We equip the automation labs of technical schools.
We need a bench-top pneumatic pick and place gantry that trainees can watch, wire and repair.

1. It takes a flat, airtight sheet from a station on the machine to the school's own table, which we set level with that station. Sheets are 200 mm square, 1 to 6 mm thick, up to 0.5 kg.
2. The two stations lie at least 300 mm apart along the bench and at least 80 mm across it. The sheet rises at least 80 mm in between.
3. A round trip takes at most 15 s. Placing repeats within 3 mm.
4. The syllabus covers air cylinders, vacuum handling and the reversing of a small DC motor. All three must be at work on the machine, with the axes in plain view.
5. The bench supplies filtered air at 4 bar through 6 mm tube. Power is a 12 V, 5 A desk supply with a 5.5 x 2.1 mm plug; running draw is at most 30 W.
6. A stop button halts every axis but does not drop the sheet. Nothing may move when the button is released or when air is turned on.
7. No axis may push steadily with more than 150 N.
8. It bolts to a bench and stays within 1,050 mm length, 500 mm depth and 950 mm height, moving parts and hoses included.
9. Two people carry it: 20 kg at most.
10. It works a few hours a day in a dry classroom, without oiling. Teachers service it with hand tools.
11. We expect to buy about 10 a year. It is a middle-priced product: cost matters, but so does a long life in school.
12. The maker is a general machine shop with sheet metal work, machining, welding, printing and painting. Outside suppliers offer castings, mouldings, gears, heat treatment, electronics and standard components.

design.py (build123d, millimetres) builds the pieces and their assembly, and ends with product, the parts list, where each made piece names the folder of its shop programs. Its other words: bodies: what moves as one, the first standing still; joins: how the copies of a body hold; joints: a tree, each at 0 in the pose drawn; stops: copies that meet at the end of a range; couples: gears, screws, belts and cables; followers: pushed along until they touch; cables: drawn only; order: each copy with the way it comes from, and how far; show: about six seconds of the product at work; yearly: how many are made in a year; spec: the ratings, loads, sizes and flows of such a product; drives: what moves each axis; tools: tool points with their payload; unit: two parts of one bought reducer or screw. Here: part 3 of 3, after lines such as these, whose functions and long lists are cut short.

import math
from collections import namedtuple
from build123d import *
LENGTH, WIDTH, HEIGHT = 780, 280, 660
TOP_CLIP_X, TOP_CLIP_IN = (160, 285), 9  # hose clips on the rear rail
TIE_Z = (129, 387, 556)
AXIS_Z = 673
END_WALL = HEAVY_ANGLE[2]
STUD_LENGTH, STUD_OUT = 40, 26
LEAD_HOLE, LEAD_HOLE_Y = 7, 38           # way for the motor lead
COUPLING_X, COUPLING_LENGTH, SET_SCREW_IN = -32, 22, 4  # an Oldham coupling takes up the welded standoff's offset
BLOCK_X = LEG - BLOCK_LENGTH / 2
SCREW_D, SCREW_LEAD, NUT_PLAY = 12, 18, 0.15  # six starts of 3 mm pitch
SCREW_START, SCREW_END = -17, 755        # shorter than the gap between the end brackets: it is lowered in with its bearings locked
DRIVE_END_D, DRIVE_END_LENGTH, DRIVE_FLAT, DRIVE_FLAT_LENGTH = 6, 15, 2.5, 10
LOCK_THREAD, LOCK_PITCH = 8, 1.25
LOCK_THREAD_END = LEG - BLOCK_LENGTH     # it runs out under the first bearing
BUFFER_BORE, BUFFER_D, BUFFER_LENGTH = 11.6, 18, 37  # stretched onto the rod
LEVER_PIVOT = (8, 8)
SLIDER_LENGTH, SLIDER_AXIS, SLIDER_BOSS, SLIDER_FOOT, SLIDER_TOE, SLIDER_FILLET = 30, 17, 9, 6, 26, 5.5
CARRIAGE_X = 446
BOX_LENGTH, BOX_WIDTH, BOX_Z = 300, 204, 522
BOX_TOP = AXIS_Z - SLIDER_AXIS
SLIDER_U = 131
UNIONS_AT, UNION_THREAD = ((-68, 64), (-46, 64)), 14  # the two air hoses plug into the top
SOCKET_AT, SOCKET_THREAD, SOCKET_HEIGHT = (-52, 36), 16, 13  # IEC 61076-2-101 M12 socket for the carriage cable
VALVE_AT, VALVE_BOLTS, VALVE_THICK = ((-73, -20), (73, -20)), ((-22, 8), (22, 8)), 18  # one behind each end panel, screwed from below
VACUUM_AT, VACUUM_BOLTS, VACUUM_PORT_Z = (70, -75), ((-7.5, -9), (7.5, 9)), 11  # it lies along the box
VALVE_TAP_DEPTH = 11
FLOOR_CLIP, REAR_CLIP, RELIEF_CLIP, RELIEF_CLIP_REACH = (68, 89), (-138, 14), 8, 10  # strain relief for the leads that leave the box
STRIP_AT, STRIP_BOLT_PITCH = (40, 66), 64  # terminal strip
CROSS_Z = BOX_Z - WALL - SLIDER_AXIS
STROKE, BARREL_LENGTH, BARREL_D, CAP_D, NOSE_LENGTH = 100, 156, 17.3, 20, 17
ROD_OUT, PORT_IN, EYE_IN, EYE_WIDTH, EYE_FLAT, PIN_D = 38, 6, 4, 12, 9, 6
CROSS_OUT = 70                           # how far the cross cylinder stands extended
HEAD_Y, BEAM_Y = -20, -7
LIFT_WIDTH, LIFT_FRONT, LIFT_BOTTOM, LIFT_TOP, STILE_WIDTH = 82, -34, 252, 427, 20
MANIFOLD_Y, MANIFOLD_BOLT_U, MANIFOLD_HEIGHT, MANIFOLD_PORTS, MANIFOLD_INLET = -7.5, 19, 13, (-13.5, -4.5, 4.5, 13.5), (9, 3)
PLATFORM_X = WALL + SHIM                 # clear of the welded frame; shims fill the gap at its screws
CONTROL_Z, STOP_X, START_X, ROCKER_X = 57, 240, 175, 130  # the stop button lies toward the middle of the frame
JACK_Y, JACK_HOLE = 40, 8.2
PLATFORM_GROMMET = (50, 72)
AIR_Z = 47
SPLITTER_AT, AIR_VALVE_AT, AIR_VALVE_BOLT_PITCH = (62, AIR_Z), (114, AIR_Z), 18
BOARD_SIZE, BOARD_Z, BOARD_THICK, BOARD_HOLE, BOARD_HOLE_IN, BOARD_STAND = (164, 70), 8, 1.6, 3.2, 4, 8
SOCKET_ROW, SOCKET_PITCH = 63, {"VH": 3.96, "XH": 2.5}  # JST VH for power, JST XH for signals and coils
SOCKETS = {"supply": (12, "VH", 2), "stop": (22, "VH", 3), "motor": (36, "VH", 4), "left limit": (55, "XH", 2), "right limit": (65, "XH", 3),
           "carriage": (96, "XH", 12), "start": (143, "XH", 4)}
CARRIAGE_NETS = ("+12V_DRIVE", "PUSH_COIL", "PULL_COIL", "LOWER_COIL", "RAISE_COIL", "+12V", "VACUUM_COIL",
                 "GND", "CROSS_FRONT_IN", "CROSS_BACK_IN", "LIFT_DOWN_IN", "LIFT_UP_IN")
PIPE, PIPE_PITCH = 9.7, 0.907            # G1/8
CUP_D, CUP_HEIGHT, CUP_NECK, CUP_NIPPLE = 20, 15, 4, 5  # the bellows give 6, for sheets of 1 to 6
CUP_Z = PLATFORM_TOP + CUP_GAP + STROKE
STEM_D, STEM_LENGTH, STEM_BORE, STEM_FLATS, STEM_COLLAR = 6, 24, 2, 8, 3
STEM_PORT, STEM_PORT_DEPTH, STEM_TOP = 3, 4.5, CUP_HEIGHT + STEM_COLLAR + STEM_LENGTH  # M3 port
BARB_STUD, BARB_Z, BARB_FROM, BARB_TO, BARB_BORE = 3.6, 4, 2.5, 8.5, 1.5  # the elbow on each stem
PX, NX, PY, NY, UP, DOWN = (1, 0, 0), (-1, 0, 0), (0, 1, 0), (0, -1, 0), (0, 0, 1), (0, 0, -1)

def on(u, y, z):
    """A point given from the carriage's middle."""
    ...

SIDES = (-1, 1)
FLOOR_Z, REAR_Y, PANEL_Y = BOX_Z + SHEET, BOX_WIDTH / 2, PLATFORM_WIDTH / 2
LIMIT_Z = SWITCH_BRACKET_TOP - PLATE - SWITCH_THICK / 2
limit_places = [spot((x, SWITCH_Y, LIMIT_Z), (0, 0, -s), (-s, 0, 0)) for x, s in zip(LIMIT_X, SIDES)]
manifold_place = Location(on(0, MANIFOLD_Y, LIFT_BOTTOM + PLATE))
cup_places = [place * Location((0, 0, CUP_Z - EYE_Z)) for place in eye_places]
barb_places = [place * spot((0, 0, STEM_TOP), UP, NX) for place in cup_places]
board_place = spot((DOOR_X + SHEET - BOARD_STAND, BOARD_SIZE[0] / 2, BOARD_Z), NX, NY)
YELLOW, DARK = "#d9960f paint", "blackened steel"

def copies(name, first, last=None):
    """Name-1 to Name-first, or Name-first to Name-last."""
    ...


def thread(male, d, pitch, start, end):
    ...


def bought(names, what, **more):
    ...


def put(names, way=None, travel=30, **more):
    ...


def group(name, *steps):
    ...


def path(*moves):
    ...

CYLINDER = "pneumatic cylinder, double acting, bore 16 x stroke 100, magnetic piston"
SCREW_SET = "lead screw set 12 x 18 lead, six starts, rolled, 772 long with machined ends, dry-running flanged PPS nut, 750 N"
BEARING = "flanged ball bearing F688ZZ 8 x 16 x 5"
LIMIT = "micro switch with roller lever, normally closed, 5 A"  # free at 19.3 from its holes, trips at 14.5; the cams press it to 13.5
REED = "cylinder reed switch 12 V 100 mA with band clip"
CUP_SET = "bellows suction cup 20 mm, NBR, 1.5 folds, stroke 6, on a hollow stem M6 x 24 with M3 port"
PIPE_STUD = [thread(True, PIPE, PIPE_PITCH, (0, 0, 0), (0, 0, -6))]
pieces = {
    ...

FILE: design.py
    **bought("Lead screw", SCREW_SET, finish=DARK, material="steel", grams=510,
             threads=[thread(True, LOCK_THREAD, LOCK_PITCH, (0, 0, SCREW_START + DRIVE_END_LENGTH), (0, 0, LOCK_THREAD_END))]),
    **bought("Drive nut", SCREW_SET, finish="#4a3f33 plastic", material="PPS-GF40", grams=10),
    **bought("Coupling", "Oldham coupling 6 x 6, D15 L22, 1.6 N m, 1 mm offset", finish="aluminium", material="aluminium", grams=8,
             threads=[thread(False, 3, 0.5, (0, 7.5, z), (0, 3, z)) for z in (SET_SCREW_IN, COUPLING_LENGTH - SET_SCREW_IN)]),
    **bought("Bearing outer ring", BEARING, finish="steel", material="bearing steel 100Cr6", grams=3),
    **bought("Bearing inner ring", BEARING, finish="steel", material="bearing steel 100Cr6", grams=1.4),
    **bought("Slider bush", "plain bearing bush, bronze and PTFE, 12 x 14 x 25", finish="bronze", material="bronze", grams=8),
    **bought("Lift bush", "plain bearing bush, bronze and PTFE, 8 x 10 x 12", finish="bronze", material="bronze", grams=2.7),
    **bought("Rod shim", "pack of shim washers 6.4 x 11, in steps of 0.2", finish="steel", material="steel", grams=1),
    **bought("Rubber foot", "self-adhesive rubber ring foot 7 x 22 x 3", finish="black rubber", material="rubber NBR", grams=1.3),
    **bought("Buffer", "rubber buffer sleeve 11.6 x 18 x 37", finish="black rubber", material="rubber NBR", grams=6),
    **bought("Cylinder barrel", CYLINDER, finish="#34383a anodised aluminium", material="aluminium", grams=100,
             threads=[thread(True, 16, 1.5, (0, 0, 0), (0, 0, NOSE_LENGTH)), thread(True, 16, 1.5, (0, 0, -BARREL_LENGTH), (0, 0, -BARREL_LENGTH - NOSE_LENGTH)),
                      *(thread(False, 5, 0.8, (CAP_D / 2, 0, z), (CAP_D / 2 - 5.5, 0, z)) for z in (-PORT_IN, PORT_IN - BARREL_LENGTH))]),
    **bought("Piston rod", CYLINDER, finish="chrome", material="steel", grams=45, threads=[thread(True, 6, 1, (0, 0, -16), (0, 0, 0))]),
    **bought("Cylinder nut", "cylinder mounting nut M16 x 1.5, 22 across flats", finish="zinc steel", material="steel", grams=10,
             threads=[thread(False, 16, 1.5, (0, 0, 0), (0, 0, 6))]),
    **bought("Clevis pin", "clevis pin with head and groove 6 x 20", finish="zinc steel", material="steel", grams=5),
    **bought("Flow control", "push-in elbow flow control M5 x 4 mm, throttling both ways", finish="#1b2f55 plastic", material="PBT", grams=8,
             threads=[thread(True, 5, 0.8, (0, 0, 0), (0, 0, -4))]),
    **bought("Reed switch", REED, finish="black plastic", material="PA6", grams=4),
    **bought("Reed band", REED, finish="stainless steel", material="stainless spring steel 301", grams=1, flexible=True),
    **bought("Solenoid valve", "solenoid valve 5/3 G1/8, closed centre, spring centred, two coils 12 V 2.5 W", finish="aluminium", material="aluminium", grams=170,
             threads=[*(thread(False, PIPE, PIPE_PITCH, (x, s * 13.5, VALVE_THICK / 2), (x, s * 5.5, VALVE_THICK / 2))
                        for x, s in ((-8, 1), (8, 1), (-14, -1), (0, -1), (14, -1))),
                      *(thread(False, 4, 0.7, (x, y, 0), (x, y, VALVE_TAP_DEPTH)) for x, y in VALVE_BOLTS)]),
    **bought("Vacuum valve", "solenoid valve 2/2 G1/8, normally open, 12 V 3 W", finish="aluminium", material="aluminium", grams=110,
             threads=[*(thread(False, PIPE, PIPE_PITCH, (0, s * 15, VACUUM_PORT_Z), (0, s * 7, VACUUM_PORT_Z)) for s in SIDES),
                      *(thread(False, 4, 0.7, (x, y, 0), (x, y, VALVE_TAP_DEPTH)) for x, y in VACUUM_BOLTS)]),
    **bought("Straight fitting", "push-in fitting G1/8 x 4 mm", finish="nickel", material="brass", grams=7, threads=PIPE_STUD),
    **bought("Elbow fitting", "push-in swivel elbow G1/8 x 6 mm", finish="black plastic", material="PBT", grams=10, threads=PIPE_STUD),
    **bought("Tee fitting", "push-in swivel branch tee G1/8 x 6 mm", finish="black plastic", material="PBT", grams=12, threads=PIPE_STUD),
    **bought("Bulkhead union", "push-in bulkhead union 6 mm, M14 x 1", finish="nickel", material="brass", grams=20,
             threads=[thread(True, UNION_THREAD, 1, (0, 0, 0), (0, 0, -14))]),
    **bought("Union nut", "panel nut M14 x 1", finish="nickel", material="brass", grams=3, threads=[thread(False, UNION_THREAD, 1, (0, 0, 0), (0, 0, 4))]),
    **bought("Silencer", "sintered silencer G1/8", finish="brass", material="brass", grams=5, threads=PIPE_STUD),
    **bought("Ejector", "in-line vacuum ejector G1/8 x 4 mm, nozzle 0.7, -85 kPa", finish="grey plastic", material="PBT", grams=16, threads=PIPE_STUD),
    **bought("Vacuum manifold", "push-in manifold, one inlet and four outlets, 4 mm", finish="black plastic", material="PBT", grams=12),
    **bought("Suction cup", CUP_SET, finish="black rubber", material="rubber NBR", grams=1.3),
    **bought("Cup stem", CUP_SET, finish="nickel", material="brass", grams=7,
             threads=[thread(True, STEM_D, 1, (0, 0, STEM_TOP - STEM_LENGTH), (0, 0, STEM_TOP)),
                      thread(False, STEM_PORT, 0.5, (0, 0, STEM_TOP), (0, 0, STEM_TOP - STEM_PORT_DEPTH))]),
    **bought("Barbed elbow", "barbed elbow fitting M3 with sealing washer, for 4 x 2.5 tube", finish="nickel", material="brass", grams=1.5,
             threads=[thread(True, STEM_PORT, 0.5, (0, 0, 0), (0, 0, -BARB_STUD))]),
    **bought("Air splitter", "push-in Y union 6 mm", finish="black plastic", material="PBT", grams=9),
    **bought("Shut-off valve", "push-in 3/2 hand valve 6 mm, venting", finish="black plastic", material="PBT", grams=20),
    **bought("Limit switch", LIMIT, finish="black plastic", material="PBT", grams=2),
    **bought("Switch lever", LIMIT, finish="stainless steel", material="stainless spring steel 301", grams=0.4),
    **bought("Terminal strip", "screw terminal strip 12-way 6 A", finish="white plastic", material="PA6", grams=24),
    **bought("Carriage socket", "panel socket M12, 12-pin, A-coded, 1.5 A, M16 x 1.5 fixing", finish="nickel", material="brass", grams=14,
             threads=[thread(True, SOCKET_THREAD, 1.5, (0, 0, 0), (0, 0, -10)), thread(True, 12, 1, (0, 0, 3), (0, 0, SOCKET_HEIGHT))]),
    **bought("Socket nut", "panel nut M16 x 1.5", finish="nickel", material="brass", grams=3, threads=[thread(False, SOCKET_THREAD, 1.5, (0, 0, 0), (0, 0, 3))]),
    **bought("Carriage plug", "moulded cable plug M12, 12-pin, A-coded, 1.5 A", finish="black plastic", material="TPU", grams=12,
             threads=[thread(False, 12, 1, (0, 0, -8), (0, 0, 0))]),
    **bought("Emergency stop button", "latching mushroom stop button 22 mm, normally closed, 10 A", finish="red plastic", material="PC", grams=35,
             threads=[thread(True, 22, 1, (0, 0, 0), (0, 0, -14))]),
    **bought("Stop button nut", "panel nut M22 x 1", finish="black plastic", material="PA6", grams=2, threads=[thread(False, 22, 1, (0, 0, 0), (0, 0, 5))]),
    **bought("Start button", "momentary push button 16 mm, normally open, 3 A", finish="green plastic", material="PC", grams=10,
             threads=[thread(True, 16, 1, (0, 0, 0), (0, 0, -14))]),
    **bought("Start button nut", "panel nut M16 x 1", finish="nickel", material="brass", grams=3, threads=[thread(False, 16, 1, (0, 0, 0), (0, 0, 4))]),
    **bought("Power switch", "SWITCH rocker"), **bought("Supply jack", "JACK 5.5x2.1"), **bought("Jack nut", "ISO4035 M8x1"),
    **bought("Grommet", "rubber grommet 13 x 16 x 1", finish="black rubber", material="rubber EPDM", grams=1),
    **bought("Motor lead grommet", "rubber grommet 4 x 7 x 3", finish="black rubber", material="rubber EPDM", grams=0.3),
    **bought("Hose clip", "nylon P-clip 13 mm", finish="black plastic", material="PA6", grams=1),
    **bought("Relief clip", "nylon P-clip 8 mm", finish="black plastic", material="PA6", grams=0.8),
    **bought("Lead clip", "nylon P-clip 5 mm", finish="black plastic", material="PA6", grams=0.5),
    **bought("Cable tie", "nylon cable tie 4 x 150", finish="white plastic", material="PA6", grams=0.7, flexible=True),
    **bought("Hose pillar", "brass hexagon spacer M4 x 36, male", finish="brass", material="brass", grams=13, threads=[thread(True, 4, 0.7, (0, 0, 0), (0, 0, -12))]),

    # Every screw and plain nut on the drive, the carriage and the head is set with medium thread lock.
    **bought("Clip screw, Relief screw", "ISO7045 M5x12", finish=DARK), **bought("Rail screw", "ISO7045 M5x12", finish=YELLOW),
    **bought("Platform screw", "ISO7045 M5x8", finish=DARK), **bought("Panel screw, Board panel screw", "ISO7045 M5x6", finish=DARK),
    **bought("Top screw with thread lock, Hatch screw with thread lock", "ISO7045 M4x6"), **bought("Switch screw", "ISO4762 M2x12"), **bought("Clevis screw", "ISO4762 M3x5"),
    **bought("Board screw, Motor screw", "ISO4762 M3x6"), **bought("Manifold screw", "ISO4762 M3x16"),
    **bought("Inlet screw, Strip screw", "ISO4762 M3x20"),
    **bought("Carrier screw, Valve screw, Vacuum valve screw, Foot screw, Member screw", "ISO4762 M4x10"),
    **bought("Slider screw", "ISO4762 M4x12"), **bought("Cross slider screw, Drive nut screw with thread lock", "ISO4762 M4x16"), **bought("Block screw", "ISO4762 M4x35"),
    **bought("Rod bolt, Cross rod bolt with thread lock", "ISO4017 M6x16", finish=DARK), **bought("Rod stud", f"ROD M6x{STUD_LENGTH}", finish=DARK),
    **bought("Set screw", "ISO4026 M3x5"), **bought("Stud nut, Rod end nut", "ISO4032 M6", finish=DARK), **bought("Rod jam nut, Stem nut", "ISO4035 M6"),
    **bought("Bearing lock nut", "ISO4035 M8"), **bought("Inlet nut, Strip nut", "ISO10511 M3"),
    **bought("Block nut, Carrier nut, Cross slider nut, Foot nut, Member nut", "ISO10511 M4"),
    **bought("Riser clip nut, Relief nut, Switch bracket nut", "ISO7040 M5", finish=DARK), **bought("Clip nut", "ISO7040 M5", finish=YELLOW),
    **bought("Crossbar nut, Hatch nut", "CLINCH M4"), **bought("Platform nut, Panel nut, Board panel nut", "CLINCH M5"), **bought("Board standoff", f"STANDOFF M3x{BOARD_STAND}"),
    **bought("Carrier washer, Drive nut washer, Block washer, Foot washer", "ISO7089 M4"), **bought("Platform shim, Lift rod washer", "ISO7089 M5"), **bought("Pin clip", "DIN6799 5"),
}

carriage = ["Box shell-1", "Box top-1", "Nut carrier-1", "Drive nut-1", "Hose pillar-1", "Tee fitting-1", "Vacuum valve-1", "Ejector-1",
            "Terminal strip-1", "Left cross member-1", "Right cross member-1", "Drawer keeper-1",
            "Cylinder barrel-1", "Box hatch-1", "Carriage socket-1", "Socket nut-1", "Carriage plug-1", "Lead clip-2", "Relief clip-1", *copies("Grommet", 2, 5),
            *(copy for name, count in {"Crossbar": 2, "Crossbar nut": 12, "Panel nut": 4, "End panel": 2, "Panel screw": 4, "Top screw with thread lock": 2, "Slider": 8,
                                       "Slider bush": 8, "Slider screw": 7, "Carrier washer": 2, "Carrier screw": 2, "Drive nut washer": 4, "Carrier nut": 2,
                                       "Drive nut screw with thread lock": 2, "Solenoid valve": 2, "Straight fitting": 4, "Silencer": 4, "Elbow fitting": 2,
                                       "Hatch nut": 2, "Hatch screw with thread lock": 2, "Bulkhead union": 2, "Union nut": 2,
                                       "Valve screw": 4, "Vacuum valve screw": 2, "Strip screw": 2, "Strip nut": 2,
                                       "Cross slider screw": 8, "Cross slider nut": 8, "Cylinder foot": 2, "Foot screw": 4, "Foot nut": 4,
                                       "Foot washer": 4, "Member screw": 2, "Member nut": 2, "Switch cam": 2, "Relief screw": 2, "Relief nut": 2,
                                       "Cylinder nut": 2, "Flow control": 2, "Reed switch": 2, "Reed band": 2}.items() for copy in copies(name, count))]
drawer = ["Piston rod-1", "Rod jam nut-1", "Rod end nut-1", "Head beam-1", "Head plate-1", "Clevis-1", "Clevis pin-1", "Pin clip-1", "Cylinder barrel-2",
          *copies("Cross rod bolt with thread lock", 4), *copies("Flow control", 3, 4), *copies("Reed switch", 3, 4), *copies("Reed band", 3, 4),
          "Relief clip-2", "Relief screw-3", "Relief nut-3", *copies("Rod shim", 3, 4), *copies("Lift rod washer", 2),
          *(copy for name in ("Drawer end bar", "Drawer side bar", "Cross rod", "Upright", "Rod foot", "Clevis screw", "Lift rod", "Rod nut plate") for copy in copies(name, 2))]
lift_frame = ["Piston rod-2", "Rod jam nut-2", "Rod end nut-2", "Top bridge-1", "Bottom bridge-1", *copies("Stile", 2), *copies("Bush tube", 2),
              *copies("Lift bush", 4), *copies("Cup arms", 2), "Vacuum manifold-1", *copies("Manifold screw", 2),
              *copies("Suction cup", 4), *copies("Cup stem", 4), *copies("Bevel washer", 8), *copies("Stem nut", 8), *copies("Barbed elbow", 4)]
spindle = ["Lead screw-1", "Bearing spacer-1", "Coupling-1", "Motor shaft-1", *copies("Set screw", 2), *copies("Bearing lock nut", 2), *copies("Bearing inner ring", 3)]

corners = {"Post-1": ("Front rail-1", "End rail-1", "Base rail-1", "Base tie-1"), "Post-2": ("Front rail-1", "End rail-2", "Base rail-1", "Base tie-2"),
           "Post-3": ("Rear rail-1", "End rail-2", "Base rail-2", "Base tie-2"), "Post-4": ("Rear rail-1", "End rail-1", "Base rail-2", "Base tie-1")}
welds = [                                # TIG, in jigs, before painting
    *((post, other) for post, others in corners.items() for other in others),
    *((rail, f"End rail-{k}") for rail in ("Front rail-1", "Rear rail-1") for k in (1, 2)),
    *((f"End bracket-{k}", f"End rail-{k}") for k in (1, 2)), ("Motor standoff-1", "End bracket-1"), ("Motor plate-1", "Motor standoff-1"),
    *((gusset, "End bracket-1") for gusset in copies("Gusset", 2)), ("Drawer keeper-1", "Left cross member-1"),
    *((bar, "Box shell-1") for bar in (*copies("Crossbar", 2), *copies("Switch cam", 2))),
    *((side, other) for side in copies("Drawer side bar", 2) for other in (*copies("Drawer end bar", 2), "Head beam-1")),
    *((f"Upright-{k}", other) for k in (1, 2) for other in ("Head beam-1", "Head plate-1", f"Rod foot-{k}")), ("Head plate-1", "Head beam-1"),
    *((f"Stile-{k}", other) for k in (1, 2) for other in ("Top bridge-1", "Bottom bridge-1", f"Bush tube-{k}")),
    *((arm, "Bottom bridge-1") for arm in copies("Cup arms", 2))]
presses = [
    *((f"Slider bush-{k}", f"Slider-{k}") for k in range(1, 9)), *((f"Lift bush-{k}", f"Bush tube-{(k + 1) // 2}") for k in range(1, 5)),
    ("Bearing inner ring-3", "Lead screw-1"), *((f"Buffer-{k}", f"Traverse rod-{(k + 1) // 2}") for k in range(1, 5)),
    *((f"Crossbar nut-{k}", f"Crossbar-{(k + 5) // 6}") for k in range(1, 13)), *((nut, "Box shell-1") for nut in copies("Panel nut", 4)),
    *((nut, "Platform-1") for nut in (*copies("Platform nut", 4), *copies("Board panel nut", 4))),
    *((standoff, "Board panel-1") for standoff in copies("Board standoff", 6)), *((nut, "Box top-1") for nut in copies("Hatch nut", 2))]
joins = [*([a, b, "weld"] for a, b in welds), *([a, b, "press"] for a, b in presses), ["Power switch-1", "Platform-1", "snap"],
         *([f"Rubber foot-{k}", f"Base tie-{(k + 1) // 2}", "glue"] for k in range(1, 5)),
         *([f"Reed band-{k}", f"Cylinder barrel-{(k + 1) // 2}", "clamp"] for k in range(1, 5)), *([tie, "Post-4", "tie"] for tie in copies("Cable tie", 3))]


def bushed_slider(k, way):
    return [group(f"slider {k}", put(f"Slider-{k}"), put(f"Slider bush-{k}", way, 35))]


order = [
    # the frame is welded and painted
    put(copies("Post", 4)), put("Base rail-1", NY), put("Base rail-2", PY), put("Base tie-1", NX), put("Base tie-2", PX),
    put(["Front rail-1", "Rear rail-1"], UP), put(copies("End rail", 2), UP, 40), put(copies("End bracket", 2), UP),
    put(copies("Gusset", 2), UP), put("Motor standoff-1", NX), put("Motor plate-1", NX), put(copies("Rubber foot", 4), DOWN, 10),
    # the control box
    group("control box", put("Platform-1"), put(copies("Platform nut", 2), PY, 10), put(copies("Platform nut", 3, 4), NY, 10), put(copies("Board panel nut", 4), NX, 10),
          put("Grommet-1", PY, 10), put("Air splitter-1", PY), put("Shut-off valve-1", PY), put(copies("Inlet screw", 3), PY), put(copies("Inlet nut", 3), NY, 12),
          put(["Emergency stop button-1", "Start button-1", "Power switch-1"], NY, 40), put(["Stop button nut-1", "Start button nut-1"], PY, 40),
          put("Supply jack-1", NX, 20), put("Jack nut-1", PX, 20)),
    put("@control box", **path((0, 0, 40), (60, 0, 0), (0, -330, 0))),
    put(copies("Platform shim", 2), UP, 85), put(copies("Platform shim", 3, 4), **path((-25, 0, 0), (0, 0, 85))),
    put(copies("Platform screw", 2), NY), put(copies("Platform screw", 3, 4), PY),
    # the lift frame, and the drawer with its bracket
    group("lift frame", put("Bottom bridge-1"), put(copies("Cup arms", 2), DOWN), put(copies("Stile", 2), UP), put("Top bridge-1", NY), put(copies("Bush tube", 2), PY),
          put(["Lift bush-1", "Lift bush-3"], UP, 20), put(["Lift bush-2", "Lift bush-4"], DOWN, 20)),
    group("lift cylinder", put(["Cylinder barrel-2", "Piston rod-2"]), put("Rod jam nut-2", DOWN, 20),
          put(copies("Reed band", 3, 4), in_place="wound"), put(copies("Reed switch", 3, 4), PY)),
    *(step for k in range(1, 9) for step in bushed_slider(k, PX if k < 5 else PY)),
    *(group(f"cross rod {k}", put(f"Cross rod-{k}"), put(f"@slider {2 * k + 3}", NY, 120), put(f"@slider {2 * k + 4}", PY, 120)) for k in (1, 2)),
    group("drawer", put("Head beam-1"), put("Head plate-1", NY), put("Upright-1", NX), put("Upright-2", PX), put(copies("Rod foot", 2), NY),
          put(copies("Drawer side bar", 2), UP), put("Drawer end bar-1", NY), put("Drawer end bar-2", PY),
          put("Relief clip-2", PY), put("Relief screw-3", PY), put("Relief nut-3", NY),
          put("Clevis-1", NY, 40), put(copies("Clevis screw", 2), DOWN, 45), put("@lift cylinder", NY, 45), put("Clevis pin-1", NX, 22), put("Pin clip-1", NY, 25),
          put("@lift frame", **path((0, 0, -25), (0, -130, 0))), put("Rod end nut-2", DOWN),
          *(step for k, s in enumerate(SIDES, 1) for step in (put(f"Lift rod washer-{k}", **path((0, 0, 25), (-10 * s, 0, 0), (0, 40, 0))),
                                                              put(f"Rod nut plate-{k}", **path((-16.5 * s, 0, 0), (0, 40, 0))), put(f"Lift rod-{k}", UP, 235))),
          put("Vacuum manifold-1", PY), put(copies("Manifold screw", 2), **path((0, 0, 18), (0, 30, 0))),
          put(copies("Flow control", 3, 4), NY), put(["@cross rod 1", "@cross rod 2"], UP, 40), put(copies("Cross rod bolt with thread lock", 2), NY),
          put(copies("Rod shim", 3, 4), UP), put(copies("Cross rod bolt with thread lock", 3, 4), PY)),
    # the carriage
    group("cross cylinder", put(["Cylinder barrel-1", "Piston rod-1"]), put("Cylinder foot-1", NY, 150), put("Cylinder foot-2", PY, 60), put("Cylinder nut-1", NY, 130),
          put("Cylinder nut-2", PY), put("Rod jam nut-1", NY), put(copies("Reed band", 2), in_place="wound")),
    *(group(f"valve {k}", put(f"Solenoid valve-{k}"), put(copies("Straight fitting", 2 * k - 1, 2 * k), PY), put(copies("Silencer", 2 * k - 1, 2 * k), NY), put(inlet, NY))
      for k, inlet in ((1, "Tee fitting-1"), (2, "Elbow fitting-1"))),
    group("vacuum set", put("Vacuum valve-1"), put("Elbow fitting-2", PX), put("Ejector-1", NX)),
    group("box top", put("Box top-1"), put(copies("Hatch nut", 2), DOWN, 10), put([*copies("Bulkhead union", 2), "Carriage socket-1"], UP),
          put([*copies("Union nut", 2), "Socket nut-1"], DOWN)),
    *(group(f"crossbar {k}", put(f"Crossbar-{k}"), put(copies("Crossbar nut", 6 * k - 5, 6 * k), DOWN, 35)) for k in (1, 2)),
    group("left member", put("Left cross member-1"), put("Drawer keeper-1", DOWN)),
    group("carriage", put("Box shell-1"), put(copies("Panel nut", 2), PX, 10), put(copies("Panel nut", 3, 4), NX, 10), put(["@crossbar 1", "@crossbar 2"], UP, 40),
          put(copies("Switch cam", 2), NY),
          put(copies("Grommet", 2, 3), DOWN, 10), put(copies("Grommet", 4, 5), PY, 10),
          put("Lead clip-2", PY), put("Relief screw-1", PY), put("Relief nut-1", NY), put("Relief clip-1", DOWN), put("Relief screw-2", DOWN), put("Relief nut-2", UP, 140),
          put("Terminal strip-1", UP, 140), put(copies("Strip screw", 2), UP, 140), put(copies("Strip nut", 2), DOWN),
          put("@cross cylinder", DOWN), put(copies("Foot washer", 4), DOWN, 40), put(copies("Foot screw", 4), DOWN, 40), put(copies("Foot nut", 4), UP, 140), put(copies("Flow control", 2), NX), put(copies("Reed switch", 2), PX),
          *(put(f"@valve {k}", **path((0, 0, 70), (-35 * s, 0, 0), (0, 0, 70))) for k, s in enumerate(SIDES, 1)), put("@vacuum set", UP, 140),
          put(copies("Valve screw", 4), DOWN), put(copies("Vacuum valve screw", 2), DOWN),
          put("@drawer", **path((0, -14, 0), (0, 0, -60))), put("@left member", NX, 40), put("Right cross member-1", PX, 40),
          put(copies("Cross slider screw", 8), DOWN, 40),
          put(copies("Cross slider nut", 4), **path((0, 0, 45), (30, 0, 0), (0, 0, 90))), put(copies("Cross slider nut", 5, 8), **path((0, 0, 45), (-30, 0, 0), (0, 0, 90))), put("Rod end nut-1", NY),
          put(copies("Member screw", 2), DOWN, 40), *(put(f"Member nut-{k}", **path((0, 0, 45), (-40 * s, 0, 0), (0, 0, 90))) for k, s in enumerate(SIDES, 1)),
          # the box is wired and piped on the bench; in the frame only its plug and two hoses are pushed in
          put("@box top", UP), put(copies("Top screw with thread lock", 2), UP), put("Box hatch-1", UP), put(copies("Hatch screw with thread lock", 2), UP),
          *(put(f"End panel-{k}", **path((6 * s, 0, 0), (0, 10, 0), (30 * s, 0, 0))) for k, s in enumerate(SIDES, 1)), put(copies("Panel screw", 2), NX), put(copies("Panel screw", 3, 4), PX)),
    # rods, carriage and drive go into the frame
    *(group(f"traverse rod {k}", put(f"Traverse rod-{k}"), put(f"@slider {2 * k - 1}", NX, 340), put(f"@slider {2 * k}", PX, 230),
            put(f"Buffer-{2 * k - 1}", NX, 45), put(f"Buffer-{2 * k}", PX, 45), put(f"Rod shim-{k}", PX, 10)) for k in (1, 2)),
    put(["@traverse rod 1", "@traverse rod 2"], UP, 50), put(copies("Rod stud", 2), NX), put(copies("Stud nut", 2), NX, 35), put(copies("Rod bolt", 2), PX),
    put("@carriage", **path((0, 0, -50), (0, -360, 0))), put([*copies("Slider screw", 7), "Hose pillar-1"], UP),
    # the screw takes its nut, carrier and bearings on the bench, where a sleeve presses the far inner ring and a socket reaches the lock nuts
    group("screw set", put(["Lead screw-1", "Drive nut-1"]), put(["Bearing outer ring-3", "Bearing inner ring-3"], PX, 10),
          put("Nut carrier-1", NX, 380), put(copies("Drive nut washer", 2), PX),
          put(copies("Drive nut screw with thread lock", 2), PX), put(copies("Drive nut washer", 3, 4), NX, 60), put(copies("Carrier nut", 2), NX, 60),
          put(["Bearing outer ring-2", "Bearing inner ring-2"], NX, 55), put("Bearing block-1", NX, 55),
          put("Bearing spacer-1", NX, 50), put(["Bearing outer ring-1", "Bearing inner ring-1"], NX, 45),
          put("Bearing lock nut-1", NX, 40), put("Bearing lock nut-2", NX, 40)),
    put("@screw set", **path((21, 0, 0), (0, 0, 50))), put(copies("Carrier washer", 2), UP), put(copies("Carrier screw", 2), UP),
    put(copies("Block screw", 2), UP, 40), put(copies("Block washer", 2), DOWN, 35), put(copies("Block nut", 2), DOWN, 35),
    put("Bearing block-2", **path((11, 0, 0), (0, 0, 40))), put(copies("Block screw", 3, 4), UP, 40), put(copies("Block washer", 3, 4), DOWN, 35), put(copies("Block nut", 3, 4), DOWN, 35),
    put("Coupling-1", NX, 40), put("Set screw-2", UP, 20), put(["Gearbox-1", "Motor-1", "Motor cap-1", "Motor shaft-1"], NX), put(copies("Motor screw", 4), NX, 80),
    put("Set screw-1", UP, 20),
    # switches, clips and ties
    put(copies("Switch bracket", 2), DOWN, 40), put(copies("Rail screw", 2), NY), put(copies("Switch bracket nut", 2), **path((0, 10, 0), (0, 0, -30))),
    *(step for k in (1, 2) for step in (put([f"Limit switch-{k}", f"Switch lever-{k}"], DOWN), put(f"Switch nut plate-{k}", **path((0, 15, 0), (0, 0, 40))),
                                        put(copies("Switch screw", 2 * k - 1, 2 * k), DOWN))),
    put("Lead clip-1", DOWN, 35), put("Rail screw-3", NY), put("Clip nut-3", **path((0, 10, 0), (0, 0, -30))),
    put("Motor lead grommet-1", NX, 10), put("Hose clip-1", PY), put(copies("Hose clip", 2, 3), UP), put("Clip screw-1", PY), put(copies("Clip screw", 2, 3), UP),
    put("Riser clip nut-1", NY, 35), put(copies("Clip nut", 2), DOWN), put("Carriage plug-1", UP), put(copies("Cable tie", 3), in_place="tied"),
    # the cups go in from below; before its nuts are locked, each stem is turned until its elbow points up the arm, and levelled on a shim on the platform
    *(group(f"cup {k}", put([f"Suction cup-{k}", f"Cup stem-{k}"]), put(f"Stem nut-{k}", UP), put(f"Bevel washer-{k}", UP)) for k in range(1, 5)),
    *(step for k in range(1, 5) for step in (put(f"@cup {k}", DOWN), put(f"Bevel washer-{k + 4}", UP), put(f"Stem nut-{k + 4}", UP))),
    put(copies("Barbed elbow", 4), UP),
    # all leads are plugged into the board while its panel lies in the open frame
    group("board panel", put("Board panel-1"), put(copies("Board standoff", 6), PX, 12), put("Control board-1", NX, 20), put(copies("Board screw", 6), NX)),
    put("@board panel", PX, 60), put(copies("Board panel screw", 4), PX),
]


def lead(d, finish, *legs):
    """A cable or hose. Each leg is a body and the points that the cable passes on it; at each point it keeps nearer to the longer of its two spans."""
    marks = [(body, Vector(point)) for body, points in legs for point in points]
    through = []
    for k, (body, point) in enumerate(marks):
        before, after = marks[max(k - 1, 0)][1], marks[min(k + 1, len(marks) - 1)][1]
        heading = ((point - before) * (point - before).length + (after - point) * (after - point).length).normalized()
        through.append([body, [round(v, 2) for v in point], [round(v, 3) for v in heading]])
    return {"d": d, "finish": finish, "through": through}


def box_points(*points):
    return [on(*point) for point in points]


def on_socket(name, along=0):
    """A place on the board, from a plug's first pin (0) to its last (1)."""
    first, series, ways = SOCKETS[name]
    return (first + along * (ways - 1) * SOCKET_PITCH[series], SOCKET_ROW)


def from_socket(name, along=0):
    """Out of a plug on the board, and down into a bight that lets the board's panel be drawn out by 120."""
    x, y, z = (board_place * Location((*on_socket(name, along), BOARD_THICK))).position
    return [(x, y, z), (x - 22, y, z), (x - 48, y / 2 - 12, 50), (x - 72, y / 2 - 62, 20), (x - 112, y / 2 - 72, 14), (x - 134, y / 2 - 30, 22)]


def up_the_post(name, lane, along=0):
    """From the board through the grommet and under the three ties; five lanes lie side by side."""
    (x, y), (across, up) = BUNDLE_LANES[lane], GROMMET_LANES[lane]
    gx, gz = PLATFORM_X + PLATFORM_GROMMET[0] + across, PLATFORM_GROMMET[1] + up
    return [*from_socket(name, along), (gx + 55, 60, gz - 24), (gx + 8, 96, gz - 4), (gx, 122, gz), (gx, PANEL_Y + 4, gz), (gx - 6, 160, gz + 12),
            (x + 10, y + 14, 100), (x, y, TIE_Z[0] - 6), *((x, y, z + 8) for z in TIE_Z[:2]), (x, y, TIE_Z[2] + 3), (x + 8, y + 11, 590), (52 + 2 * lane, y + 15, 630)]


def under_the_box(u, y, lane):
    """Down through the floor's grommet, through the relief clip, and into the loop that follows the drawer."""
    x, z = FLOOR_CLIP[0] - RELIEF_CLIP_REACH + lane[0], BOX_Z - 5 + lane[1]
    return [(u, y, 526), (u + 1, y + 3, 517), (u + 7, y + 16, 510), (x, FLOOR_CLIP[1] - 6, z), (x, FLOOR_CLIP[1] + 6, z), (x + 6, 120, 504 + lane[1])]


def down_the_bracket(lane):
    """From that loop over the head beam's back, and through the relief clip on the upright."""
    u, y = 27 + lane[0], -2 + lane[1]
    return [(88, 120, 499 + lane[1]), (88 + lane[0], 60, 496 + lane[1]), (u + 30, y + 34, 484), (u + 4, y + 16, 463), (u, y, 446), (u, y, 433)]


def coil(first, last):
    """Quarter turns of the coiled vacuum hose behind the bracket, which stretches with the lift."""
    return [(26 + 13 * math.sin(k * math.pi / 2), 18 - 13 * math.cos(k * math.pi / 2), 400 - 4 * k) for k in range(first, last)]


def cup_hose(port, bow, elbow):
    """Out of a port of the manifold, round a bow that clears the upright, and down the arm onto an elbow's barb."""
    return [*((manifold_place * Location((port, y, MANIFOLD_HEIGHT / 2))).position for y in (2, 13)),
            *(on(math.copysign(u, port), y, z) for u, y, z in bow),
            *((elbow * Location((x, 0, BARB_Z))).position for x in (BARB_TO + 3, BARB_FROM + 0.5))]


FRONT_BOW = [(19, 19, 261), (33, 25, 259), (48, 19, 256), (55, 2, 252), (56, -25, 248), (56, -52, 244), (61, -72, 237)]
REAR_BOW = [(10, 22, 260), (28, 31, 253), (49, 31, 244), (62, 37, 237)]
BUNDLE_LANES = [(4, 141.5), (4, 144.5), (7, 141.5), (7, 144.5), (26.1, 142.9)]
GROMMET_LANES = [(-4.5, -2), (-2.5, -4.5), (-3.8, 1.5), (-1.5, 4.2), (2.6, -0.8)]
BLUE, BLACK, RED = "#1c5a8c plastic", "black rubber", "red plastic"
STRIP_Y, STRIP_Z = (STRIP_AT[1] - 8, STRIP_AT[1] + 8), FLOOR_Z + 5
WAYS = {net: STRIP_AT[0] + 8 * k - 44 for k, net in enumerate(CARRIAGE_NETS)}
PORT_Z = FLOOR_Z + VALVE_THICK / 2
ROCKER_TAGS = [PLATFORM_X + ROCKER_X + s * 3.5 for s in SIDES]
COIL_U = [u + s * 53 for u, _ in VALVE_AT for s in SIDES]

# Supply: a 12 V 5 A desk supply feeds the jack; the rocker switch and the board's 5 A fuse lie in its plus lead (0.75 mm2, 2-way JST VH).
# Rail +12 V, always on: the Nano (50 mA, makes +5 V for its inputs) and the vacuum valve (Q7, 0.25 A).
# The vacuum valve's coil shuts it to let go, so that neither a stop nor a power cut drops the load.
# Rail +12 V drive, through the stop button (two 0.75 mm2 leads, 3-way VH): the relays, the motor and the four coils of the cylinder valves, 3 A at most.
# Without that rail the relays short the motor as a brake and both 5/3 valves spring to their closed centre: all three axes stop where they are,
# the trapped air holds the lift up, and turning the air on moves nothing. D9 reads the rail, so that nothing restarts when the button is let out.
# Motor, 1 A rated: relays K1 and K2, two 0.5 mm2 leads, 4-way VH. Stalled it draws 2.5 A, or 2.1 A hot: the Nano reads the shunt R30 on A6 and drops
# the relays above 1.5 A (69 N), and F2, which holds 1 A and trips at 1.8 A, backs it up.
# Valve coils, 0.21 A each: Q3 to Q6. Reed switches: inputs A0 to A3. All have a twin lead to the terminal strip, and share the carriage cable
# (12 x 0.14 mm2, flexible), which is laced to the two hoses, arches over the top with them and plugs into the box.
# Each twin lead ends on the way of its own coil or input. Its other core goes to way 1 (valve coils), way 6 (vacuum valve) or way 8 (reed switches).
# On the board, F3 and F4 of 1 A each feed ways 1 and 6, since the 5 A fuse doesn't protect the carriage cable's thin cores.
# Limit switches: in the base leads of Q1 and Q2, read on D7 and D8, a twin lead each, 2- and 3-way XH. Start button: input A4, two leads, 4-way XH.
# Air, 0.4 MPa from the bench's filter-regulator: shut-off valve, splitter, one hose to the 5/3 valves, one to the 2/2 valve and ejector.
# The flow controls throttle the air in as well as out, so that a cylinder that has leaked empty starts at its usual speed.
# Vacuum runs from the ejector to the manifold on the lift frame, and by four 4 x 2.5 PU hoses to the cups. With the valve shut, the ejector vents them.
# Hoses and cable are 350 long from the last clip to the box, which asks 310 at the far stop.
cables = [
    lead(2, RED, ("frame", [(16, JACK_Y, CONTROL_Z + 1.5), (30, JACK_Y, CONTROL_Z + 1.5), (90, -20, 66), (125, -85, CONTROL_Z), (ROCKER_TAGS[0], -108, CONTROL_Z), (ROCKER_TAGS[0], -120, CONTROL_Z)])),
    lead(2, RED, ("frame", [*from_socket("supply"), (140, 10, 50), (128, -40, 62), (ROCKER_TAGS[1], -95, CONTROL_Z), (ROCKER_TAGS[1], -120, CONTROL_Z)])),
    lead(2, BLACK, ("frame", [*from_socket("supply", 1), (120, 38, 42), (50, JACK_Y + 2, CONTROL_Z - 1.5), (30, JACK_Y, CONTROL_Z - 1.5), (16, JACK_Y, CONTROL_Z - 1.5)])),
    *(lead(d, finish, ("frame", [*from_socket(name, pin)[:4], (x - 40 + 8 * pin, y, 16), (x - 42 + 8 * pin, y + 20, 44), (x - 16 + 8 * pin, y + 10, 58), (x + 8 * pin, -84, CONTROL_Z), (x + 8 * pin, -103, CONTROL_Z)]))
      for name, d, finish, x, y in (("stop", 2, RED, PLATFORM_X + STOP_X - 4, -62), ("start", 1.4, BLACK, PLATFORM_X + START_X - 4, -72)) for pin in (0, 1)),
    *(lead(1.6, BLACK, ("frame", [*up_the_post("motor", lane, lane), (56, 146, 668), (38, 122, 682), (22, 92, 687 + 2 * lane), (18, 58, 680), (10, LEAD_HOLE_Y + 1, z),
                                  (1, LEAD_HOLE_Y, z), (-10, LEAD_HOLE_Y, z), (-44, 27, z - 6), (-62, 9 + 3 * lane, 654 + lane), *tail]))
      for lane, z, tail in ((0, AXIS_Z - 1, [(-85, -2, 650.5), (-106, -3, 652), (-117, -2, 655), (-120, 0, 660), (-115, 0, 662)]),
                            (1, AXIS_Z + 1, [(-85, 14, 660), (-108, 13, 661), (-116, 9, 668), (-121, 5, 677), (-120, 1, 683), (-115, 0, 684)]))),
    *(lead(2.5, BLACK, ("frame", [*up_the_post(name, lane), (60, 142, 666), (44, 120, 670), (33, 106.5, 658), (24, 94, 647), (x, 60, 647), (x, -100, 648), *tail]))
      for name, lane, x, tail in (("left limit", 2, 9, [(24, -122, LIMIT_Z), (38, -124, LIMIT_Z), (46.5, -123, LIMIT_Z)]),
                                  ("right limit", 3, 5.5, [(18, -128, 643), (38, -132, 637), (72, -132, 637), (384, -134.5, 653), (396, -134.5, 653),
                                                         (690, -128, LIMIT_Z), (706, -124, LIMIT_Z), (716.5, -123, LIMIT_Z)]))),

    lead(5.6, BLACK, ("frame", [*up_the_post("carriage", 4, 0.5), (72, 150, 668), (104, 126, 678), (TOP_CLIP_X[0] - 6, 118, 671), (TOP_CLIP_X[1] + 6, 118, 671),
                                (334, 118, 674), (359, 118, 697), (366, 114, 738)]),
         ("carriage", box_points((-42, 106, 766), (-2, 88, 748), (-10, 56, 728), (-36, 40, 726), (SOCKET_AT[0] + 2, SOCKET_AT[1], 711), (*SOCKET_AT, BOX_TOP + SOCKET_HEIGHT + 29)))),
    lead(5.6, BLACK, ("carriage", box_points((*SOCKET_AT, BOX_TOP - 10), (*SOCKET_AT, 632), (-46, 43, 613), (-26, 66, 590), (0, 90, 560), (WAYS["PULL_COIL"], 94, 539),
                                             (WAYS["RAISE_COIL"], STRIP_Y[1], STRIP_Z)))),  # its cores fan out to the backs of all twelve ways
    *(lead(3, BLACK, ("carriage", box_points((WAYS[f"{valve}_COIL"], STRIP_Y[0], STRIP_Z), *bow, (u, 18, PORT_Z), (u, 6, PORT_Z))))
      for valve, u, bow in zip(("PUSH", "PULL", "LOWER", "RAISE"), COIL_U,
                               ([(2, 49, 530), (-8, 41, 537), (-26, 39, 546), (-84, 39, 548), (-108, 37, 542), (-122, 28, 534)], [(10, 50, STRIP_Z), (3, 41, 530), (-13, 30, PORT_Z)],
                                [(20, 49, STRIP_Z)], [(28, 48, 529), (33, 33, 528), (48, 27, 526), (94, 31, 526), (112, 32, 529), (122, 27, 531)]))),
    lead(3, BLACK, ("carriage", box_points((WAYS["VACUUM_COIL"], STRIP_Y[0], STRIP_Z), (46, 53, STRIP_Z), (54, 44, STRIP_Z), (58, 32, 533), (56, 10, 553), (64, -30, 562),
                                           (VACUUM_AT[0], -52, 560), (VACUUM_AT[0], -64, 560)))),
    # the cross cylinder's reed leads leave by the rear wall and hang down behind the box
    *(lead(2.5, BLACK, ("carriage", box_points((WAYS[way], STRIP_Y[1], STRIP_Z), (WAYS[way] - 1, 79, STRIP_Z + 2), (WAYS[way] - 5, 85, 537), (WAYS[way] - 16, 85, 547 + 2 * s),
                                             (30, 81, 550 + 2 * s), (-10, 81, 551 + 2 * s), (-40, 86 + s, 560 + 2 * s), (-104, 82, 612 + 2 * s), (-120, 94, 620 + 2 * s),
                                             (-123, 104, 620 + 2 * s), *bow, *((-129 + 1.25 * s, 105.5, z) for z in (552, 542, 532)), (-123, 108 + s, 525), (-110, 108 + s, 524.5), (-78, 107 + s, 524),
                                             (-58, 104 + s, 516), (-40, 72, 516), (-22, 56 + 2 * s, 517), (8, 42 + 2 * s, 517), *tail)))
      for s, way, bow, tail in ((-1, "CROSS_FRONT_IN", [(-138, 122, 624), (-152, 132, 616), (-150, 131, 602), (-130, 126, 583)], [(19, 28, 511), (14, 8, CROSS_Z), (12, -6, CROSS_Z)]),
                                (1, "CROSS_BACK_IN", [(-132, 121, 626), (-143, 132, 620), (-139, 132, 608), (-129, 128, 592)], [(19, 48, 511), (14, 58, CROSS_Z), (12, 68, CROSS_Z)]))),
    *(lead(2.8, BLACK, ("carriage", box_points((WAYS[way], STRIP_Y[0], STRIP_Z), (WAYS[way] - 1, 51, STRIP_Z + 2), *bow, *under_the_box(u, y, lane))),
           ("drawer", box_points(*down_the_bracket(lane), *tail)))
      for way, bow, u, y, lane, tail in (
          ("LIFT_DOWN_IN", [(70, 43, 537), (59, 40, 546), (46, 38, 546), (38, 40, 537)], 37, 42, (-1.5, -1.7), [(24, -3, 405), (8, -6, 362), (0, -8.5, 340), (0, -8.5, 325)]),
          ("LIFT_UP_IN", [(78, 40, 534), (66, 35, 540), (54, 37, 541), (46, 41, 535)], 43.5, 43, (1.5, -1.7), [(26, 0, 415), (18, -2, 388), (5, -6, 383), (0, -8.5, 399)]))),

    lead(6, BLUE, ("frame", [(104, PANEL_Y + 6, AIR_Z), (76, PANEL_Y + 6, AIR_Z)])),
    *(lead(6, BLUE, ("frame", [(57, PANEL_Y + 6, z), (45, PANEL_Y + 6, z), (x + 12, 143.2, z + 7), (x, 143.2, z + 36), (x, 143.2, TIE_Z[0]), (x, 143.2, TIE_Z[2] + 5), (x + 16, 147.5, 615), (x + 18, 147.5, 636),
                               (x + 18, 147.5, 651), (x + 36, 138, 678), (110, y, 668), (TOP_CLIP_X[0] - 6, y, 665.8), (TOP_CLIP_X[1] + 6, y, 665.8),
                               (340, y, 668), (366, y, 694), (372, y - 4, 738)]),
           ("carriage", box_points((-38, y - 10, 766), (4, y - 20, 748), (-4, y - 42, 718), (u + 16, UNIONS_AT[0][1] + 3, 706), *((u, UNIONS_AT[0][1], BOX_TOP + z) for z in (28, 15, 3)))))
      for (u, _), x, y, z in zip(UNIONS_AT, (13.9, 20.1), (121, 115), (AIR_Z - 6, AIR_Z + 6))),
    *(lead(6, BLUE, ("carriage", box_points((u, y, BOX_TOP - 7), (u, y, 632), *tail)))
      for (u, y), tail in zip(UNIONS_AT, ([(-71, 58, 614), (-92, 22, 590), (-126, -22, 570), (-122, -49, 543), (-98, -51.5, PORT_Z), (-81, -51.5, PORT_Z)],
                                          [(-42, 58, 615), (-8, 20, 606), (66, -54, 604), (96, -73, 590), (103, -75, 566), (103, -75, 542)]))),
    lead(6, BLUE, ("carriage", box_points((-65, -51.5, PORT_Z), (65, -51.5, PORT_Z)))),
    lead(4, BLUE, ("carriage", box_points((24, -75, 534), (8, -75, 534), (-6, -72, 537), (-14, -56, 547), (4, -10, 556), (32, 30, 556), (40, 44, 540), *under_the_box(40, 47, (0, 1.7)))),
         ("drawer", box_points(*down_the_bracket((0, 1.7)), *coil(0, 13))),
         ("lift frame", box_points(*coil(14, 24), (10, -1, 292), (MANIFOLD_INLET[0], MANIFOLD_Y + MANIFOLD_INLET[1], 279), (MANIFOLD_INLET[0], MANIFOLD_Y + MANIFOLD_INLET[1], 267)))),
    *(lead(4, "clear", ("lift frame", cup_hose(MANIFOLD_PORTS[port], bow, place)))
      for port, bow, place in zip((0, 3, 1, 2), (FRONT_BOW, FRONT_BOW, REAR_BOW, REAR_BOW), barb_places)),
    *(lead(4, BLUE, ("carriage", box_points((VALVE_AT[0][0] + 8 * s, -1, PORT_Z), (VALVE_AT[0][0] + 8 * s, 13, PORT_Z), (-62 + 4 * s, 32 - 3 * s, 538), (-47, 34 + 2.5 * s, 533),
                                            (-44, 34 + 2.5 * s, 521), *tail)))
      for s, tail in ((-1, [(-46, 26, 507), (-30, 2, CROSS_Z), (-21, -20, CROSS_Z), (-21, -32, CROSS_Z)]), (1, [(-40, 42, 507), (-26, 66, CROSS_Z), (-21, 82, CROSS_Z), (-21, 94, CROSS_Z)]))),
    *(lead(4, BLUE, ("carriage", box_points((VALVE_AT[1][0] + 8 * s, -1, PORT_Z), (VALVE_AT[1][0] + 8 * s, 14, PORT_Z), (102 + 3 * s, 52, 552), (86, 80, 565 + 2.5 * s),
                                            (48, 82, 565 + 2.5 * s), (34, 94, 565 + 2.5 * s), (33 + 2.5 * s, 104, 565), (32 + 4 * s, 118, 548), (27 + 6 * s, 116, 459))), ("drawer", box_points(*tail)))
      for s, tail in ((-1, [(-2, 112, 418), (-38, 105, 384), (-90, 85, 363), (-117, 50, 363), (-104, 28, 368), (-64, 25, 381), (-19, 15, 402), (14, -2, 424), (17, -18, 438), (16, -38, 443),
                            (8, -60, 426), (4, -69, 398), (3, -66, 366), (1, -50, 334), (0, -41, 312), (0, -41, 299)]),
                      (1, [(-16, 100, 412), (-56, 65, 402), (-56, 30, 423), (-17, 15, 440), (12, 2, 455), (18, -18, 470), (10, -37, 472), (0, -41, 456), (0, -41, 443)]))),
]

TRAVEL_END = END_WALL + BUFFER_LENGTH + SLIDER_U + SLIDER_LENGTH / 2
TRAVEL = (TRAVEL_END - CARRIAGE_X, LENGTH - TRAVEL_END - CARRIAGE_X)
product = {
    "name": "Pneumatic pick and place gantry robot",
    "yearly": 10,
    "pieces": pieces,
    "bodies": {"frame": ["Post-1"], "lead screw": spindle, "carriage": carriage, "drawer": drawer, "lift frame": lift_frame,
               "left lever": ["Switch lever-1"], "right lever": ["Switch lever-2"]},
    "joins": joins,
    "joints": [
        {"name": "traverse", "type": "slide", "on": "frame", "moves": "carriage", "at": list(on(0, 0, AXIS_Z)), "axis": [1, 0, 0], "range": list(TRAVEL)},
        {"name": "screw", "type": "hinge", "on": "frame", "moves": "lead screw", "at": [BLOCK_X, 0, AXIS_Z], "axis": [1, 0, 0]},
        {"name": "cross", "type": "slide", "on": "carriage", "moves": "drawer", "at": list(on(0, 0, CROSS_Z)), "axis": [0, 1, 0], "range": [CROSS_OUT - STROKE, CROSS_OUT]},
        {"name": "lift", "type": "slide", "on": "drawer", "moves": "lift frame", "at": list(on(0, HEAD_Y, LIFT_TOP)), "axis": [0, 0, -1], "range": [0, STROKE]},
        *({"name": f"{side} limit", "type": "hinge", "on": "frame", "moves": f"{side} lever", "at": list((place * Location((*LEVER_PIVOT, 0))).position),
           "axis": list(place.z_axis.direction), "range": [0, 23]} for side, place in zip(("left", "right"), limit_places))],
    "couples": [{"follows": "screw", "drive": "traverse", "ratio": -360 / SCREW_LEAD, "between": ["Lead screw-1", "Drive nut-1"], "unit": True}],
    "stops": [*({"joint": "traverse", "at": at, "between": [f"Slider-{k}", f"Buffer-{k}"]} for k, at in enumerate(TRAVEL * 2, 1)),
              *({"joint": "cross", "at": at, "between": ["Piston rod-1", "Cylinder barrel-1"]} for at in (CROSS_OUT - STROKE, CROSS_OUT)),
              *({"joint": "lift", "at": at, "between": ["Piston rod-2", "Cylinder barrel-2"]} for at in (0, STROKE))],
    "followers": [{"joint": f"{side} limit", "between": [f"Switch lever-{k}", f"Switch cam-{k}"], "toward": -1} for k, side in ((1, "left"), (2, "right"))],
    # 0.2 N m at 300 rpm, and 0.5 N m stalled, through a lead of 18 at 66 % efficiency; the carriage asks 12 N. The screw doesn't lock itself,
    # so that a hand pushes the stopped carriage back. Bore 16 at 0.4 MPa gives 69 N on the rod side and 80 N on the other.
    "drives": [{"joint": "traverse", "by": ["Gearbox-1", "Motor shaft-1"], "rated": 46, "peak": 115, "speed": 90},
               {"joint": "cross", "by": ["Cylinder barrel-1", "Piston rod-1"], "rated": 69, "peak": 80, "speed": 100},
               {"joint": "lift", "by": ["Cylinder barrel-2", "Piston rod-2"], "rated": 69, "peak": 80, "speed": 100}],
    # The load hangs amid the four cups, in the plane of their lips
    "tools": [{"on": "Cup arms-1", "at": list(on(0, HEAD_Y, CUP_Z)), "payload_kg": 0.5}],
    "cables": cables,
    "order": order,
    # Down over the platform, up, across and along, down to hand over, and up. The traverse stops on its limit switches and the cylinders at their ends.
    # It hands over to the user's table or conveyor, which stands in the free half of the frame, level with the platform. Traverse and lift run at their own speed; the cross axis is slowed to keep time with the traverse.
    "show": [{"move": {"traverse": -240, "cross": CROSS_OUT - STROKE}, "seconds": 2.7}, {"move": {"lift": STROKE}, "seconds": 1}, {"move": {"lift": 0}, "seconds": 1},
             {"move": {"traverse": 128, "cross": CROSS_OUT}, "seconds": 4.1}, {"move": {"lift": STROKE}, "seconds": 1}, {"move": {"lift": 0}, "seconds": 1}],
    "spec": {"grams": 16000, "volts": 12, "watts": 30, "flows": [
        {"of": "air", "bar": 4, "in": [PLATFORM_X + AIR_VALVE_AT[0] + 20, PANEL_Y + 6, AIR_VALVE_AT[1]], "out": [PLATFORM_X + AIR_VALVE_AT[0] - 20, PANEL_Y + 6, AIR_VALVE_AT[1]], "bore": 3},
        {"of": "air", "bar": 4, "in": [PLATFORM_X + SPLITTER_AT[0] + 18, PANEL_Y + 6, SPLITTER_AT[1]], "out": [PLATFORM_X + SPLITTER_AT[0] - 14, PANEL_Y + 6, SPLITTER_AT[1] + 6], "bore": 2},
        *({"of": "air", "bar": -0.85, "in": list((cup * Location((0, 0, CUP_HEIGHT - CUP_NECK))).position),
           "out": list((barb * Location((BARB_TO - 1, 0, BARB_Z))).position), "bore": 1} for cup, barb in zip(cup_places, barb_places))]},
}
